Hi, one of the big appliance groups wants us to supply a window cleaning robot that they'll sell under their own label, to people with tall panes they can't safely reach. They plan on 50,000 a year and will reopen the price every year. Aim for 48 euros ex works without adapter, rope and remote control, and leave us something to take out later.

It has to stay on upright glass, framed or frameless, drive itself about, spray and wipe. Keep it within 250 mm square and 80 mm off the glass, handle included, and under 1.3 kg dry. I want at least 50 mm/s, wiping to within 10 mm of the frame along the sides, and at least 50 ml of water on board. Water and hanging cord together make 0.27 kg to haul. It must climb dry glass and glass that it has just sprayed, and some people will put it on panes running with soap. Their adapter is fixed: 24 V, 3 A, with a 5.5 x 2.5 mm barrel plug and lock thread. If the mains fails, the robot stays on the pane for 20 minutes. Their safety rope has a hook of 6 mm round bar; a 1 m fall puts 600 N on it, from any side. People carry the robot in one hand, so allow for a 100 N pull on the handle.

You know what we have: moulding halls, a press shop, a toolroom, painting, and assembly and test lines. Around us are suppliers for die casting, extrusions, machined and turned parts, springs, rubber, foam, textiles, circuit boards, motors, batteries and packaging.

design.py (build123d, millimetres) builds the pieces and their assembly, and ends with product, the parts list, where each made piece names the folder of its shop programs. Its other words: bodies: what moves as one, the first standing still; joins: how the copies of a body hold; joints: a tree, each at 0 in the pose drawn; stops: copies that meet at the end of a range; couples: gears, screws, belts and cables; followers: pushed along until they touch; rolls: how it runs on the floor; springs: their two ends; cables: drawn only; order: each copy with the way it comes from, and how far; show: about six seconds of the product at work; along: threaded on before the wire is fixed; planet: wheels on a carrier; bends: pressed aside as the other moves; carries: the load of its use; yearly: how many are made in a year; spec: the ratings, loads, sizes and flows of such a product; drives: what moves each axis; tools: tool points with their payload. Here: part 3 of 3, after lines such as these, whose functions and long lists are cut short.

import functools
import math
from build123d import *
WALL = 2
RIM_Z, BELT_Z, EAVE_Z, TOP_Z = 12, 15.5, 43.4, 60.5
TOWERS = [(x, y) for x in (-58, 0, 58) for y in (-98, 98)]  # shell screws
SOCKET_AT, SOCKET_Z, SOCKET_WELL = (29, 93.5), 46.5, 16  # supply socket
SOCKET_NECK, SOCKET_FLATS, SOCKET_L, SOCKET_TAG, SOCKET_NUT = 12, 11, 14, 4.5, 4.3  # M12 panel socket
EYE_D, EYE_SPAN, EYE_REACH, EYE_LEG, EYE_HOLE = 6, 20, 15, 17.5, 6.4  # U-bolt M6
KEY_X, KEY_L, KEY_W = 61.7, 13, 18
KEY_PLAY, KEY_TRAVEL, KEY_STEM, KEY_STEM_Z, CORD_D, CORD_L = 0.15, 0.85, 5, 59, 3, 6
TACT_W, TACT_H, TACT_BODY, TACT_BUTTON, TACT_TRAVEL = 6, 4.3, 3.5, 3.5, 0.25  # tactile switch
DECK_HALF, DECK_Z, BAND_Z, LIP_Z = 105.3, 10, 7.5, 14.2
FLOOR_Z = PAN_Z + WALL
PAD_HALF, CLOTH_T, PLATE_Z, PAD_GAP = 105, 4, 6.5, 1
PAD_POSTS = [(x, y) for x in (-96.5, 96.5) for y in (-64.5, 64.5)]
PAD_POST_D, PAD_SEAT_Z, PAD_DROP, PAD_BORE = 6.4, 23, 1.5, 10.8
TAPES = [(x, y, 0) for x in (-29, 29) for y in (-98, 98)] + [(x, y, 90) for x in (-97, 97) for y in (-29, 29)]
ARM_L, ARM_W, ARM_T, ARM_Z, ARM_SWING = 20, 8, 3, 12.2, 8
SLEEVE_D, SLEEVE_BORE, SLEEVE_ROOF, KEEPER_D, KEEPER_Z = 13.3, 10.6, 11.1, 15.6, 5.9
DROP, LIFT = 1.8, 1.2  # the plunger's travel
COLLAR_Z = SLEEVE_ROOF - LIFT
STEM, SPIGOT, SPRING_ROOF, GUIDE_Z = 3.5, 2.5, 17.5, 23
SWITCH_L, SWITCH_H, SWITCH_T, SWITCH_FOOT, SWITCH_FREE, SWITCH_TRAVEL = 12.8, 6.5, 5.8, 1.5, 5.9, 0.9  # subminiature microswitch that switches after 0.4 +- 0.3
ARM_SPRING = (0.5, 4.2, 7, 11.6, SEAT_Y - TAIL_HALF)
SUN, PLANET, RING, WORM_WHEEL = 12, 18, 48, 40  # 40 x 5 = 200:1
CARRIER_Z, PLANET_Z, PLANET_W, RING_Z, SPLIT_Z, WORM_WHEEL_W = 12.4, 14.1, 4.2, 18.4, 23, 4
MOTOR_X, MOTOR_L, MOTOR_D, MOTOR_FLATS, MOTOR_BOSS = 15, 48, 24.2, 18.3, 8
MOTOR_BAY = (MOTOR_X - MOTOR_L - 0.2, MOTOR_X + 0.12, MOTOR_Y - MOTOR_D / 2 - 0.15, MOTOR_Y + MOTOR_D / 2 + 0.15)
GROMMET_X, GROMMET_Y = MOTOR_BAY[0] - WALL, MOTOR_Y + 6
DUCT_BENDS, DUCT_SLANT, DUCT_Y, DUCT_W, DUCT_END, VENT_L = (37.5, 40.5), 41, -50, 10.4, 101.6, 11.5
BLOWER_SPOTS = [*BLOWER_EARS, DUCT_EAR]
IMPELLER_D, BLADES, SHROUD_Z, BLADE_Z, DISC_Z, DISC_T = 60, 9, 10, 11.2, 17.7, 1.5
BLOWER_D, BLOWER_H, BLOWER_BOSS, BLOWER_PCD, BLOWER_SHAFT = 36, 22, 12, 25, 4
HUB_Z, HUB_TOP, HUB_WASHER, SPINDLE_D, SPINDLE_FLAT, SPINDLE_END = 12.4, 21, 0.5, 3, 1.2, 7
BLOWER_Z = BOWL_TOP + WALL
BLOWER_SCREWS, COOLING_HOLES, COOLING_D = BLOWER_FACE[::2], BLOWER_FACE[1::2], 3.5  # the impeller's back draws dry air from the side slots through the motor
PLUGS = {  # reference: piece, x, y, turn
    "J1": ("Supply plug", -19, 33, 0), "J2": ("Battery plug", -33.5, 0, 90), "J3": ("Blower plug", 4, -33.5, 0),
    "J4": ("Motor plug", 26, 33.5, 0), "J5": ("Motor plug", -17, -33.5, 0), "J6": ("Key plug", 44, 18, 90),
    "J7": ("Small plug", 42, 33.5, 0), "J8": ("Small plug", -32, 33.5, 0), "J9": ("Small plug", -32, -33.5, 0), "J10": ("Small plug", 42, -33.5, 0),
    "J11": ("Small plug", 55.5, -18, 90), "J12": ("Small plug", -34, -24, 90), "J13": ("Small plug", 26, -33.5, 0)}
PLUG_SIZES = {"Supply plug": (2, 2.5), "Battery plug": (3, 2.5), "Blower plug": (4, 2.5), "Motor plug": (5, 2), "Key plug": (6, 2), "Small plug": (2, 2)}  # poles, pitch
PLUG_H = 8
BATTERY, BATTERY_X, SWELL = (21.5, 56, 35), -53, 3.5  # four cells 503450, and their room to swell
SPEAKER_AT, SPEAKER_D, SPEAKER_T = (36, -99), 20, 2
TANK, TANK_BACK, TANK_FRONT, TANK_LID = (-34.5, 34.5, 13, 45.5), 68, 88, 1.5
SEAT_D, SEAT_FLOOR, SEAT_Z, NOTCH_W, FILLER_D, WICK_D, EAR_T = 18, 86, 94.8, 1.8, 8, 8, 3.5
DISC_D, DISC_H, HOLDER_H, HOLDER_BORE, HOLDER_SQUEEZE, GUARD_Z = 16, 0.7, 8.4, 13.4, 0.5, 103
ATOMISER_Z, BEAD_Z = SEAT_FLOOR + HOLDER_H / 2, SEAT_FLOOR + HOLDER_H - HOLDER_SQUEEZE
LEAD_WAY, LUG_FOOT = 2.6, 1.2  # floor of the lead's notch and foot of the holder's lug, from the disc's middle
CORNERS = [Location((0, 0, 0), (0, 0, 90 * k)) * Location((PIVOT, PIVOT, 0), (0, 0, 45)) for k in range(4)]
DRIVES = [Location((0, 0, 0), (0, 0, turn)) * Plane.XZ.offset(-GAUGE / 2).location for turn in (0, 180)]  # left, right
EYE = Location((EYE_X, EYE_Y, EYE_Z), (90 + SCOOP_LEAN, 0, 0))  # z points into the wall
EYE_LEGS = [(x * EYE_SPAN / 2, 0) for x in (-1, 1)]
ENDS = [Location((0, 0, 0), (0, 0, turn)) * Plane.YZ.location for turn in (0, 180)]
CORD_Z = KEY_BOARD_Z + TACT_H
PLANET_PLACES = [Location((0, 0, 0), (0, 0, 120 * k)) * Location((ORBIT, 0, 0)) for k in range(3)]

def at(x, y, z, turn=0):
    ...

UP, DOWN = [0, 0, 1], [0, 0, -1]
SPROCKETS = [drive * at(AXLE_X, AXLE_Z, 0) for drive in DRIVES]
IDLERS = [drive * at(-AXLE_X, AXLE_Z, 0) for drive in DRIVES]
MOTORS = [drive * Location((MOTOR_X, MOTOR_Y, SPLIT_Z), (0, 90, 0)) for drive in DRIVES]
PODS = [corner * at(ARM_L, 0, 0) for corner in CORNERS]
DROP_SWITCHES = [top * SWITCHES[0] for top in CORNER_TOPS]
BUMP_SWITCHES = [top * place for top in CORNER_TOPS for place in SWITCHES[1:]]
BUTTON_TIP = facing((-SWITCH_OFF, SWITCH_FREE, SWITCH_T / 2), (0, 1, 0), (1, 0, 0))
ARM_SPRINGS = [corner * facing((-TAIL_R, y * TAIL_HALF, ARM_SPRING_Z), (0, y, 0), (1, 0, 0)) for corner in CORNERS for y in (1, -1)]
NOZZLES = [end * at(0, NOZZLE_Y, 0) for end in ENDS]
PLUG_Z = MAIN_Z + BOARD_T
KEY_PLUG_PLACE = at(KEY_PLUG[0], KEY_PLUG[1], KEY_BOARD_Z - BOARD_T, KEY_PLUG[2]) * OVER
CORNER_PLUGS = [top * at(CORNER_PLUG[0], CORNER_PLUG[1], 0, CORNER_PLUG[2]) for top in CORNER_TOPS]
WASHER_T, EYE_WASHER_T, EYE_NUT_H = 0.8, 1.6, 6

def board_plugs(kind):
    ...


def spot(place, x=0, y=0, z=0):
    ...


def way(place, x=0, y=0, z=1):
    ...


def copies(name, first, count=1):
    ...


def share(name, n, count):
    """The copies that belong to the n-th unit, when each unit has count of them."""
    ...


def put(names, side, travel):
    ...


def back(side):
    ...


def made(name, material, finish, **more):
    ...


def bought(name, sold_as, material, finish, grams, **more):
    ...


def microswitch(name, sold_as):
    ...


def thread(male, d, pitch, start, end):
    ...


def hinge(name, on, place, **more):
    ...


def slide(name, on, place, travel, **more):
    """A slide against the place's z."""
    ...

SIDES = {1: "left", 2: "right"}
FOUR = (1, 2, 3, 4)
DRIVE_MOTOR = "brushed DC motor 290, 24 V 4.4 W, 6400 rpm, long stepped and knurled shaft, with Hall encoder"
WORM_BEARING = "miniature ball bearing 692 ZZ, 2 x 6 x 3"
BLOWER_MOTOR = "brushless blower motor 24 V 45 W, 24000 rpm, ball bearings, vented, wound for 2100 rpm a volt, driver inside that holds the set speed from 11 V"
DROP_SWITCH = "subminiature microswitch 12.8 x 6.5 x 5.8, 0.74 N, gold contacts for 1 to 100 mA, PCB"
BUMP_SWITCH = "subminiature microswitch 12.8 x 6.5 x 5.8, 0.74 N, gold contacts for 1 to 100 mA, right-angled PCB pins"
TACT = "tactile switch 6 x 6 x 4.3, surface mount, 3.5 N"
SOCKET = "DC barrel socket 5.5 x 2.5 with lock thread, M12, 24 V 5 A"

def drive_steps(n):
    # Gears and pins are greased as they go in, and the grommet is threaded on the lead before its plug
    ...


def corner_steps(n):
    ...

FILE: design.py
def spray_steps(n):
    out = way(ENDS[n - 1])
    return [
        {"group": f"atomiser {n}", "steps": [{"put": [f"Disc holder-{n}"]}, put(f"Atomiser disc-{n}", out, 10)]},  # the soft lip stretches over the disc's rim
        {"group": f"lid {n}", "steps": [{"put": [f"Tank lid-{n}"]}, put(f"Cross wick-{n}", out, 6)]},
        {"group": f"spray {n}", "steps": [
            {"put": [f"Tank-{n}"]}, put(f"@lid {n}", back(out), 8), put(f"Wick-{n}", out, 32), put(f"@atomiser {n}", out, 14),
            put(f"Nozzle guard-{n}", out, 12), put(f"End panel-{n}", out, 18), put(share("Panel screw", n, 2), back(out), 33), put(f"Filler plug-{n}", out, 26)]}]


PAD_PLUGS = copies("Pad plug", 1, len(TOWERS))
MAIN_PLUGS = [f"{kind}-{k + 1}" for kind in PLUG_SIZES for k in range(len(board_plugs(kind)))]


def lead(d, ref, *points):
    """One wire for each pole of a plug on the main board: side by side along the points, from five wires in a round bundle."""
    piece, _, _, turn = PLUGS[ref]
    across, last, stations = Vector(1, 0, 0).rotate(Axis.Z, turn), Vector(DOWN), []
    for point, heading in points[::-1]:
        heading = Vector(heading).normalized()
        if last.cross(heading).length > 0.01:
            across = across.rotate(Axis((0, 0, 0), last.cross(heading)), last.get_angle(heading))
        stations.insert(0, (Vector(point), heading, across))
        last = heading
    poles = PLUG_SIZES[piece][0]

    def aside(k, heading, across):
        if poles < 5:
            return across * d * (k - (poles - 1) / 2)
        return across.rotate(Axis((0, 0, 0), heading), 360 * k / poles) * d / (2 * math.sin(math.pi / poles))

    return [{"d": d, "finish": f"{colour} plastic", "through": [["frame", list(point + aside(k, heading, across)), list(heading)] for point, heading, across in stations]}
            for k, colour in enumerate(("red", "black", "yellow", "white", "blue", "green")[:poles])]


def into(ref, start, top):
    """A lead's last stretch: level at the height top, then down into a plug of the main board."""
    _, x, y, _ = PLUGS[ref]
    heading = Vector(x - start[0], y - start[1]).normalized()
    bend = top - PLUG_Z - PLUG_H
    return [((x - bend * heading.X, y - bend * heading.Y, top), heading), ((x, y, PLUG_Z + PLUG_H), DOWN)]


def arch(start, ref, top):
    """A lead that rises from start and comes down in a plug of the main board."""
    (_, heading), _ = last = into(ref, start, top)
    return [(start, UP), ((start[0] + 9 * heading.X, start[1] + 9 * heading.Y, top), heading), *last]


OVER_MOTOR = MOTOR_BAY[3] + WALL + 2


def motor_lead(drive, ref):
    turns = [((MOTOR_X - MOTOR_L, GROMMET_Y, SPLIT_Z), (-1, 0, 0)), ((-38, GROMMET_Y, SPLIT_Z), (-1, 0, 0)), ((-43.5, 46.5, SPLIT_Z), (0, 1, 0)),
             ((-38, OVER_MOTOR, SPLIT_Z), (1, 0, 0)), ((0, OVER_MOTOR, SPLIT_Z), (1, 0, 0))]
    return lead(0.8, ref, *[(spot(drive, *p), way(drive, *h)) for p, h in turns], *into(ref, spot(drive, *turns[-1][0]), OVER_MOTOR))


def nozzle_lead(nozzle, ref):
    over_tank = [(spot(nozzle, 0, 17.2, z), back(way(nozzle))) for z in (TANK_FRONT - 4, TANK_BACK)]
    return lead(0.8, ref, *[(spot(nozzle, 0, y, ATOMISER_Z + LEAD_WAY + 0.9), UP) for y in (DISC_D / 2 - 1, SEAT_D / 2 + 3)], *over_tank, *into(ref, spot(nozzle, z=TANK_BACK), 46))


product = {
    "name": "Window cleaning robot",
    "yearly": 50000,
    "pieces": {
        **made("Chassis", "PC-ABS", "black plastic"), **made("Shell", "ABS", "#e4e5e6 plastic"), **made("End panel", "ABS", "#7890a0 plastic"),
        **made("Strap", "TPU", "#8a3416 plastic"), **made("Short anchor", "PC-ABS", "#aab1b4 plastic"), **made("Long anchor", "PC-ABS", "#aab1b4 plastic"),
        **made("Start key", "ABS", "#b8bfc2 plastic"), **made("Light guide", "PC", "clear"),
        **made("Eye plate", "stainless steel 304", "stainless steel"),
        **made("Pad plate", "ABS", "#8c8e90 plastic"), **made("Skirt", "silicone", "black rubber"), **made("Pad plug", "silicone", "black rubber"),
        **made("Cloth", "fabric", "#b4b4b4 fabric"),
        **made("Inner housing", "PA6-GF30", "dark grey plastic"), **made("Outer housing", "PA6-GF30", "dark grey plastic"), **made("Gear cover", "PA6-GF30", "dark grey plastic"),
        **made("Track", "rubber EPDM", "black rubber"), **made("Track wheel", "acetal (POM)", "#cfd39a plastic"), **made("Wheel cover", "acetal (POM)", "#cfd39a plastic"),
        **made("Idler bush", "acetal (POM)", "white plastic"), **made("Carrier", "PA6-GF30", "black plastic"), **made("Planet", "acetal (POM)", "white plastic"),
        **made("Separator disc", "PA6", "white plastic"), **made("Worm wheel", "PA6", "#e8e0c8 plastic"), **made("Worm", "brass C360", "brass"),
        **made("Track gasket", "foam", "black foam"), **made("Inlet seal", "foam", "black foam"),
        **made("Volute", "ABS", "grey plastic"), **made("Volute lid", "PBT-GF30", "grey plastic"),
        **made("Impeller", "PBT-GF30", "white plastic"), **made("Impeller shroud", "PBT-GF30", "white plastic"),
        **made("Corner arm", "acetal (POM)", "dark grey plastic"), **made("Corner roller", "PA6", "#3c3d3f plastic"), **made("Roller keeper", "acetal (POM)", "dark grey plastic"),
        **made("Drop plunger", "PA6", "#3c3d3f plastic"), **made("Top plate", "acetal (POM)", "white plastic"),
        **made("Pad spring", "stainless steel 304", "stainless steel"), **made("Drop spring", "stainless steel 304", "stainless steel"), **made("Arm spring", "stainless steel 304", "stainless steel"),
        **made("Tank", "ABS", "#33383c plastic"), **made("Tank lid", "ABS", "#33383c plastic"), **made("Disc holder", "silicone", "white rubber"),
        **made("Nozzle guard", "ABS", "#26282a plastic"), **made("Filler plug", "silicone", "#4a4c4e rubber"), **made("Cross wick", "felt", "white fabric"),
        **made("Main board", "FR4", "green"), **made("Key board", "FR4", "green"), **made("Corner board", "FR4", "green"),
        **bought("Drive motor", DRIVE_MOTOR, "steel", "zinc steel", 60), **bought("Drive motor shaft", DRIVE_MOTOR, "steel", "steel", 2.3),
        **bought("Worm bearing inner ring", WORM_BEARING, "steel", "steel", 0.1), **bought("Worm bearing outer ring", WORM_BEARING, "steel", "steel", 0.3),
        **bought("Track cord", "endless polyester cord sleeve, 230 round and 0.3 thick, cut 15 wide", "fabric", "white fabric", 1),
        **bought("Blower motor", BLOWER_MOTOR, "steel", "zinc steel", 95, threads=[thread(False, 2.5, 0.45, (x, y, 0), (x, y, 4)) for x, y in BLOWER_SCREWS]),
        **bought("Blower motor shaft", BLOWER_MOTOR, "steel", "steel", 2.8, threads=[thread(True, SPINDLE_D, 0.5, (0, 0, SPINDLE_END - BLOWER_Z), (0, 0, HUB_Z + 1.5 - BLOWER_Z))]),
        **bought("Battery", "lithium polymer pack 14.8 V 1 Ah, 3 A, with protection board, balancer and thermistor", "lithium polymer", "blue plastic", 80),
        **bought("Speaker", "mylar voice speaker, 20 across, 8 ohm, 0.5 W", "steel", "blackened steel", 2.5),
        **bought("Atomiser disc", "ultrasonic atomiser disc 16 mm, 108 kHz, 2 W", "stainless steel 316", "stainless steel", 0.8),
        **bought("Wick", "cotton wick 8 x 22", "felt", "white fabric", 0.3),
        **bought("Hook tape", "self-adhesive hook tape 10 x 42", "fabric", "black fabric", 0.15),
        **bought("Pressure sensor", "gauge pressure sensor XGZP6859D, -10 kPa, 3.3 V", "PPS", "black plastic", 0.4),
        **bought("Pressure tube", "silicone tube 3 x 6", "silicone", "white rubber", 0.3),
        **bought("Bump cushion", "silicone tube 3 x 7, 70 Shore A, cut 5 long", "silicone", "white rubber", 0.18),
        **bought("Key cushion", "silicone cord 3, 70 Shore A, cut 6 long", "silicone", "white rubber", 0.05),
        **bought("Lead grommet", "rubber grommet for a 4 mm hole, 4 x 2.5, 1 mm panel", "rubber", "black rubber", 0.1),
        **microswitch("Drop switch", DROP_SWITCH), **microswitch("Bump switch", BUMP_SWITCH),
        **bought("Tact switch", TACT, "PA6", "black plastic", 0.25), **bought("Tact button", TACT, "POM", "grey plastic", 0.03),
        **bought("Supply socket", SOCKET, "brass", "nickel", 5, threads=[thread(True, SOCKET_NECK, 1, (0, 0, 0), (0, 0, -SOCKET_L))]),
        **bought("Socket nut", "panel nut M12 x 1", "brass", "nickel", 2, threads=[thread(False, SOCKET_NECK, 1, (0, 0, 0), (0, 0, SOCKET_NUT))]),
        **bought("Rope eye", "U-bolt M6 with collars, legs 20 apart, stainless A2", "stainless steel 304", "stainless steel", 17,
                 threads=[thread(True, EYE_D, 1, (x, y, 2), (x, y, EYE_LEG)) for x, y in EYE_LEGS]),
        **bought("Eye nut", "self-locking nut M6 with nylon ring, 10 across flats, 6 high", "steel", "zinc steel", 2.7, threads=[thread(False, EYE_D, 1, (0, 0, 0), (0, 0, EYE_NUT_H))]),
        "Eye washer": {"bought": "ISO7089 M6"}, "Impeller nut": {"bought": "ISO10511 M3"},
        "Hub washer": {"bought": "ISO7089 M3"}, "Plunger clip": {"bought": "DIN6799 1.9"},
        **bought("Pad washer", "large washer ISO7093 M3", "stainless steel 304", "stainless steel", 0.35),
        **{f"{use} pin": {"bought": f"ISO2338 3x{length}", "material": "stainless steel 304", "finish": "stainless steel"} for use, length in (("Idler", 24), ("Gear", 40))},
        "Motor screw": {"bought": "ISO7045 M2.5x5"},
        **{f"{use} screw": {"bought": "TAPPING 2.9x13"} for use in ("Key board", "Shell", "Cover", "Blower", "Panel")},
        **{f"{use} screw": {"bought": "TAPPING 2.9x9.5"} for use in ("Anchor", "Pad", "Housing", "Drive", "Tank", "Board")},
        **{f"{use} screw": {"bought": "TAPPING 2.2x6.5"} for use in ("Corner", "Small board")},
        **{name: {"bought": f"JST {'XH' if pitch > 2 else 'PH'} socket with plug, {poles} poles, {3 if pitch > 2 else 2} A", "material": "PA66", "finish": "white plastic", "grams": 0.15 * poles}
           for name, (poles, pitch) in PLUG_SIZES.items()},
    },
    "bodies": {
        "frame": ["Chassis-1"],
        "pad": ["Pad plate-1", "Skirt-1", *PAD_PLUGS, *copies("Hook tape", 1, len(TAPES)), *copies("Pad washer", 1, 4), *copies("Pad screw", 1, 4)],
        "cloth": ["Cloth-1"],
        "impeller": ["Impeller-1", "Impeller shroud-1", "Blower motor shaft-1", *copies("Hub washer", 1, 2), "Impeller nut-1"],
        "key": ["Start key-1", "Key cushion-1"],
        "key switch": ["Tact button-1"],
        **{f"{side} sprocket": [f"Track wheel-{n}", f"Wheel cover-{n}", f"Carrier-{n}"] for n, side in SIDES.items()},
        **{f"{side} idler": [f"Track wheel-{n + 2}", f"Wheel cover-{n + 2}", f"Idler bush-{n}"] for n, side in SIDES.items()},
        **{f"{side} sun": [f"Worm wheel-{n}"] for n, side in SIDES.items()},
        **{f"{side} worm": [f"Worm-{n}", f"Drive motor shaft-{n}", f"Worm bearing inner ring-{n}"] for n, side in SIDES.items()},
        **{f"planet {k}": [f"Planet-{k}"] for k in range(1, 7)},
        **{f"arm {n}": [f"Corner arm-{n}", f"Roller keeper-{n}", f"Bump cushion-{n}"] for n in FOUR},
        **{f"roller {n}": [f"Corner roller-{n}"] for n in FOUR},
        **{f"plunger {n}": [f"Drop plunger-{n}", f"Top plate-{n}", f"Plunger clip-{n}"] for n in FOUR},
        **{f"drop switch {n}": [f"Drop switch button-{n}"] for n in FOUR},
        **{f"bump switch {k}": [f"Bump switch button-{k}"] for k in range(1, 9)},
    },
    "joins": [
        ["Skirt-1", "Pad plate-1", "press"], *[[plug, "Pad plate-1", "press"] for plug in PAD_PLUGS], ["Key cushion-1", "Start key-1", "press"],
        ["Speaker-1", "Chassis-1", "glue"],
        ["Inlet seal-1", "Chassis-1", "glue"],  # foam seals and hook tapes stick by their own adhesive backs
        ["Battery-1", "Chassis-1", "glue"],  # double-sided foam tape that peels off
        ["Impeller shroud-1", "Impeller-1", "weld"],  # all welds are ultrasonic
        *[[screw, "Blower motor-1", "glue"] for screw in copies("Motor screw", 1, len(BLOWER_SCREWS))],  # thread lock
        ["Pressure sensor-1", "Main board-1", "solder"], ["Pressure tube-1", "Chassis-1", "press"], ["Pressure tube-1", "Pressure sensor-1", "press"],
        ["Tact switch-1", "Key board-1", "solder"], ["Key plug-2", "Key board-1", "solder"],
        *[[plug, "Main board-1", "solder"] for plug in MAIN_PLUGS],
        *[[tape, "Pad plate-1", "glue"] for tape in copies("Hook tape", 1, len(TAPES))],
        # The squares of bushes, wheel covers and top plates are only snug: the housings and the clips keep them on
        *[join for n in SIDES for join in (
            [f"Track gasket-{n}", "Chassis-1", "glue"], [f"Idler bush-{n}", f"Track wheel-{n + 2}", "press"], [f"Worm-{n}", f"Drive motor shaft-{n}", "press"],
            [f"Worm bearing inner ring-{n}", f"Drive motor shaft-{n}", "press"], [f"Track-{n}", f"Track cord-{n}", "overmould"],
            [f"Wick-{n}", f"Tank-{n}", "press"], [f"Cross wick-{n}", f"Tank lid-{n}", "press"], [f"Tank lid-{n}", f"Tank-{n}", "weld"], [f"Filler plug-{n}", f"Tank-{n}", "press"])],
        *[join for n in FOUR for join in (
            [f"Wheel cover-{n}", f"Track wheel-{n}", "press"], [f"Roller keeper-{n}", f"Corner arm-{n}", "weld"], [f"Top plate-{n}", f"Drop plunger-{n}", "press"],
            [f"Bump cushion-{n}", f"Corner arm-{n}", "press"],
            *[[part, f"Corner board-{n}", "solder"] for part in (f"Drop switch pins-{n}", *share("Bump switch pins", n, 2), f"Small plug-{n + 7}")])],
    ],
    "joints": [
        *[hinge(f"{side} {name}", "frame", axles[n - 1], axis=[0, 1, 0]) for n, side in SIDES.items() for name, axles in (("sprocket", SPROCKETS), ("idler", IDLERS), ("sun", SPROCKETS))],
        *[hinge(f"{side} worm", "frame", MOTORS[n - 1], axis=[-1, 0, 0]) for n, side in SIDES.items()],
        *[hinge(f"planet {3 * n - 2 + k}", f"{side} sprocket", SPROCKETS[n - 1] * place * at(0, 0, PLANET_Z), axis=[0, 1, 0]) for n, side in SIDES.items() for k, place in enumerate(PLANET_PLACES)],
        hinge("impeller", "frame", at(0, 0, DISC_Z)),
        slide("pad", "frame", at(0, 0, PLATE_Z), [PLATE_Z - BAND_Z, PAD_DROP], lifted=True),
        slide("cloth", "pad", at(0, 0, CLOTH_T), [0, 20], loose=True),  # its loop backing clings to the hook tape until it is peeled off
        slide("key", "frame", at(KEY_X, 0, TOP_Z), [-KEY_PLAY, KEY_TRAVEL], holds_by="hand"),  # the switch's dome and the cushion bring it back
        slide("key switch", "frame", at(KEY_X, 0, CORD_Z), [0, TACT_TRAVEL]),
        *[joint for n in FOUR for joint in (
            hinge(f"arm {n}", "frame", CORNERS[n - 1] * at(0, 0, ARM_Z), range=[-ARM_SWING, ARM_SWING]),
            hinge(f"roller {n}", f"arm {n}", PODS[n - 1] * at(0, 0, KEEPER_Z)),
            slide(f"plunger {n}", f"arm {n}", PODS[n - 1] * at(0, 0, ARM_Z), [-LIFT, DROP], lifted=True),
            slide(f"drop switch {n}", "frame", DROP_SWITCHES[n - 1] * BUTTON_TIP, [0, SWITCH_TRAVEL]),
            *[slide(f"bump switch {k}", "frame", BUMP_SWITCHES[k - 1] * BUTTON_TIP, [0, SWITCH_TRAVEL]) for k in (2 * n - 1, 2 * n)])],
    ],
    "stops": [
        {"joint": "pad", "at": PLATE_Z - BAND_Z, "between": ["Pad plate-1", "Chassis-1"]}, {"joint": "pad", "at": PAD_DROP, "between": ["Pad washer-1", "Chassis-1"]},
        {"joint": "key", "at": -KEY_PLAY, "between": ["Start key-1", "Long anchor-1"]}, {"joint": "key", "at": KEY_TRAVEL, "between": ["Start key-1", "Shell-1"]},
        *[stop for n in FOUR for stop in (
            *[{"joint": f"arm {n}", "at": end, "between": [f"Corner arm-{n}", "Chassis-1"]} for end in (-ARM_SWING, ARM_SWING)],
            {"joint": f"plunger {n}", "at": -LIFT, "between": [f"Drop plunger-{n}", f"Corner arm-{n}"]},
            {"joint": f"plunger {n}", "at": DROP, "between": [f"Top plate-{n}", f"Drop switch-{n}"]})],
    ],

    "couples": [couple for n, side in SIDES.items() for couple in (
        {"follows": f"{side} idler", "drive": f"{side} sprocket", "between": [f"Track wheel-{n + 2}", f"Track wheel-{n}"], "belt": f"Track-{n}"},
        *[{"follows": f"planet {k}", "drive": f"{side} sprocket", "ratio": -RING / PLANET, "between": [f"Planet-{k}", f"Inner housing-{n}"], "planet": True} for k in range(3 * n - 2, 3 * n + 1)],
        {"follows": f"{side} sun", "drive": f"{side} sprocket", "ratio": 1 + RING / SUN, "between": [f"Worm wheel-{n}", f"Planet-{3 * n}"], "planet": True},
        {"follows": f"{side} worm", "drive": f"{side} sun", "ratio": WORM_WHEEL, "between": [f"Worm-{n}", f"Worm wheel-{n}"]})],
    "followers": [
        {"joint": "key switch", "between": ["Tact button-1", "Key cushion-1"], "toward": -1},
        *[{"joint": f"drop switch {n}", "between": [f"Drop switch button-{n}", f"Top plate-{n}"], "toward": -1} for n in FOUR],
        *[{"joint": f"bump switch {k}", "between": [f"Bump switch button-{k}", f"Bump cushion-{(k + 1) // 2}"], "toward": -1} for k in range(1, 9)],
    ],
    # It runs on its tracks, whose faces lie 2.5 further out than the wheels named here
    "rolls": {"along": [1, 0, 0], "wheels": [[f"{side} sprocket", f"Track wheel-{n}"] for n, side in SIDES.items()]},
    # The skirt's lip is bent, the cushions are squeezed
    "bends": [["Skirt-1", "Chassis-1"], ["Key cushion-1", "Tact button-1"],
              *[[f"Bump cushion-{(k + 1) // 2}", f"Bump switch{part}-{k}"] for k in range(1, 9) for part in ("", " button")]],
    "springs": [
        *[{"copy": f"Pad spring-{k + 1}", "from": ["pad", [x, y, PLATE_Z]], "to": ["frame", [x, y, PAD_SEAT_Z]]} for k, (x, y) in enumerate(PAD_POSTS)],
        *[{"copy": f"Drop spring-{n}", "from": [f"plunger {n}", spot(PODS[n - 1], z=COLLAR_Z)], "to": [f"arm {n}", spot(PODS[n - 1], z=SPRING_ROOF)]} for n in FOUR],
        *[{"copy": f"Arm spring-{k + 1}", "from": [f"arm {k // 2 + 1}", spot(place)], "to": ["frame", spot(place, z=ARM_SPRING[4])]} for k, place in enumerate(ARM_SPRINGS)],
    ],
    # Each track motor gives 6.5 mN m through 200:1 at 40%. Climbing with the payload takes 27 N, or 0.24 N m a track; a turn on the spot 0.44 N m, on clean dry glass 0.51.
    # Of the 88 N of suction, the pad's and the plungers' springs take 16 and the tracks 72: they climb from a friction of 0.38.
    "drives": [
        *[{"joint": f"{side} sprocket", "by": [f"Drive motor-{n}", f"Drive motor shaft-{n}"], "rated": 0.52, "peak": 0.75, "speed": 192} for n, side in SIDES.items()],
        {"joint": "impeller", "by": ["Blower motor-1", "Blower motor shaft-1"], "rated": 0.015, "peak": 0.02, "speed": 144000},
    ],
    "tools": [{"on": "Pad plate-1", "at": [0, 0, CLOTH_T], "payload_kg": 0.27}],  # the water and the hanging cord
    # Rails. 24 V 3 A from the outside adapter: socket, J1, fuse, pass transistor, VBUS. 14.8 V 1 Ah pack, charged with 0.5 A to 16.8 V in 2.5 hours (not during turns): J2, fuse,
    # a switch that the controller holds, diode, VBUS. When the adapter fails, the tracks stop and the blower slows to 2.2 kPa (28 W): 20 minutes on the pane take 9.8 of the pack's 14.8 Wh.
    # The blower's motor is wound for the pack, so that it keeps that suction until the pack is empty; on the adapter its driver throttles it.
    # VBUS feeds the blower (1.9 A, J3, its own driver, speed and tacho wires), two DRV8870 bridges (limited to 0.4 A; J4 left, J5 right, with 3.3 V and pulses for each encoder)
    # and the atomiser drivers (0.07 A, one at a time; J11, J12). 5 V 1 A (step-down) feeds their gates, the speaker (J13) and 3.3 V 0.1 A: controller, inertial unit, pressure sensor,
    # the corner switches (one resistor ladder each, J7 to J10; an open contact or lead reads as an edge) and the key board (J6: key, lamps, and the Bluetooth module that is reached through the pane).
    # Adapter, cord, rope and remote control are left out
    "cables": [
        # The supply and key leads are long enough to lift the shell and unplug them.
        *lead(1.6, "J1", ((*SOCKET_AT, SOCKET_Z - SOCKET_L - SOCKET_TAG), DOWN), ((20.5, 91.5, 19.5), (-1, 0, 0)), ((12, 91.5, 28), UP), ((12, 91.5, 45), UP), ((8, 82, 55), (-0.5, -1, 0)),
              *into("J1", (8, 82), 55)),
        *lead(1.3, "J2", *arch((BATTERY_X - 1, 12, FLOOR_Z + BATTERY[2]), "J2", 46)),
        *lead(1.3, "J3", ((0, -BLOWER_D / 2, 43), (0, -1, 0.6)), *into("J3", (0, -BLOWER_D / 2), 46)),
        *motor_lead(DRIVES[0], "J4"), *motor_lead(DRIVES[1], "J5"),
        *lead(0.7, "J6", (spot(KEY_PLUG_PLACE, z=PLUG_H), DOWN), ((63, 11, 33), (0, -1, 0)), ((63, -22, 33), (0, -1, 0)), ((62, -31, 42), UP), ((53, -24, 49.5), (-0.6, 1, 0)),
              *into("J6", (46, -10), 47)),
        *[wire for k, plug in enumerate(CORNER_PLUGS) for wire in lead(0.9, f"J{7 + k}", *arch(spot(plug, z=PLUG_H), f"J{7 + k}", 46.5))],
        *nozzle_lead(NOZZLES[0], "J11"), *nozzle_lead(NOZZLES[1], "J12"),
        *lead(0.9, "J13", ((SPEAKER_AT[0], SPEAKER_AT[1] + SPEAKER_T, 29.5), (0, 1, 0)), *arch((SPEAKER_AT[0], -90, 42), "J13", OVER_MOTOR + 2.5)),
    ],
    "order": [
        *drive_steps(1), *drive_steps(2), *[step for n in FOUR for step in corner_steps(n)], *spray_steps(1), *spray_steps(2),
        {"group": "impeller", "steps": [{"put": ["Impeller-1"]}, put("Impeller shroud-1", DOWN, 8)]},
        {"group": "blower", "steps": [{"put": ["Volute lid-1"]}, put(["Blower motor-1", "Blower motor shaft-1"], UP, 22), put(copies("Motor screw", 1, 3), DOWN, 18),
                                      put("Hub washer-1", DOWN, 18), put("@impeller", DOWN, 18), put("Hub washer-2", DOWN, 8), put("Impeller nut-1", DOWN, 10), put("Volute-1", DOWN, 18)]},
        {"group": "pad", "steps": [{"put": ["Pad plate-1"]}, put(copies("Hook tape", 1, len(TAPES)), DOWN, 4), put("Skirt-1", UP, 24), put(copies("Pad spring", 1, 4), UP, 24)]},
        {"group": "main board", "steps": [{"put": ["Main board-1"]}, put(MAIN_PLUGS, UP, 10), put("Pressure sensor-1", DOWN, 10), put("Pressure tube-1", DOWN, 8)]},
        {"group": "key board", "steps": [{"put": ["Key board-1"]}, put(["Tact switch-1", "Tact button-1"], UP, 8), put("Key plug-2", DOWN, 10)]},
        {"group": "key", "steps": [{"put": ["Start key-1"]}, put("Key cushion-1", DOWN, 6)]},
        {"group": "top", "steps": [
            {"put": ["Shell-1"]}, put(["Strap-1", "Light guide-1"], UP, 12), put("@key", UP, 16), put(["Short anchor-1", "Long anchor-1"], UP, 20), put(copies("Anchor screw", 1, 4), DOWN, 45),
            put("@key board", DOWN, 48), put(copies("Key board screw", 1, 2), DOWN, 52), put("Supply socket-1", UP, 32), put("Socket nut-1", DOWN, 40),
            put("Eye plate-1", UP, 20), put("Rope eye-1", back(way(EYE)), 30), put("Eye plate-2", way(EYE), 12), put(copies("Eye washer", 1, 2), way(EYE), 12), put(copies("Eye nut", 1, 2), way(EYE), 12)]},
        {"put": ["Chassis-1"]},
        put([*copies("Track gasket", 1, 2), "Inlet seal-1"], UP, 35),
        put("@blower", UP, 42), put(copies("Blower screw", 1, len(BLOWER_SPOTS)), UP, 35),
        put("@drive 1", UP, 45), put("@drive 2", UP, 45), put(copies("Drive screw", 1, 4), UP, 45),
        *[step for n in FOUR for step in (
            put(f"@arm {n}", UP, 50), put(share("Arm spring", n, 2), UP, 36),
            put(f"@switches {n}", UP, 36), put(share("Corner screw", n, 2), UP, 36), put(f"Bump cushion-{n}", UP, 20),
            put(f"Drop spring-{n}", DOWN, 20), put(f"Drop plunger-{n}", DOWN, 34), put(f"Top plate-{n}", UP, 26), put(f"Plunger clip-{n}", way(PODS[n - 1], -1, 0, 0), 6))],
        put("@pad", DOWN, 28), put(copies("Pad washer", 1, 4), UP, 24), put(copies("Pad screw", 1, 4), UP, 32),
        put("@spray 1", UP, 40), put("@spray 2", UP, 40), put(copies("Tank screw", 1, 4), UP, 36),
        put(["Battery-1", "Speaker-1"], UP, 44), put("@main board", UP, 30), put([*copies("Board screw", 1, 2), *copies("Small board screw", 1, 2)], UP, 28),
        put("@top", UP, 42), put(copies("Shell screw", 1, 6), DOWN, 48), put(PAD_PLUGS, DOWN, 6), put("Cloth-1", DOWN, 10),
    ],
    "show": [
        {"move": {"key": KEY_TRAVEL}, "seconds": 0.3}, {"move": {"key": 0, "impeller": 1440}, "light": True, "seconds": 0.7},
        {"move": {"roll": 130, "impeller": 5400}, "seconds": 2, "steady": True},
        {"move": {"arm 1": ARM_SWING, "arm 4": -ARM_SWING, "roller 1": 90, "roller 4": -90, "impeller": 6480}, "seconds": 0.5},
        {"move": {"arm 1": 0, "arm 4": 0, "impeller": 7560}, "seconds": 0.5},
        {"move": {"roll": 0, "impeller": 11520}, "seconds": 2, "steady": True},
    ],
    "carries": [{"on": ["Chassis-1"], "newtons": 88}],  # 3 kPa of suction on the floor
    "spec": {
        "size": [219, 219, 71], "grams": 1100, "volts": 24, "watts": 72, "run_hours": 0.33,
        # A fall of 1 m into the rope, along the eye and across it both ways; a pull by hand
        "loads": [*[{"on": "Rope eye-1", "newtons": 600, "way": pull} for pull in ([0, 1, 0], [1, 0, 0], UP)], {"on": "Strap-1", "newtons": 100, "way": UP}],
        # The water's way through the wicks and the discs' perforated foils is no open passage and isn't listed
        "flows": [{"of": "air", "bar": 0.03, "in": [0, 0, FLOOR_Z - 1], "out": [DECK_HALF, DUCT_Y, BAND_Z + 1], "bore": 2}],
    },
}
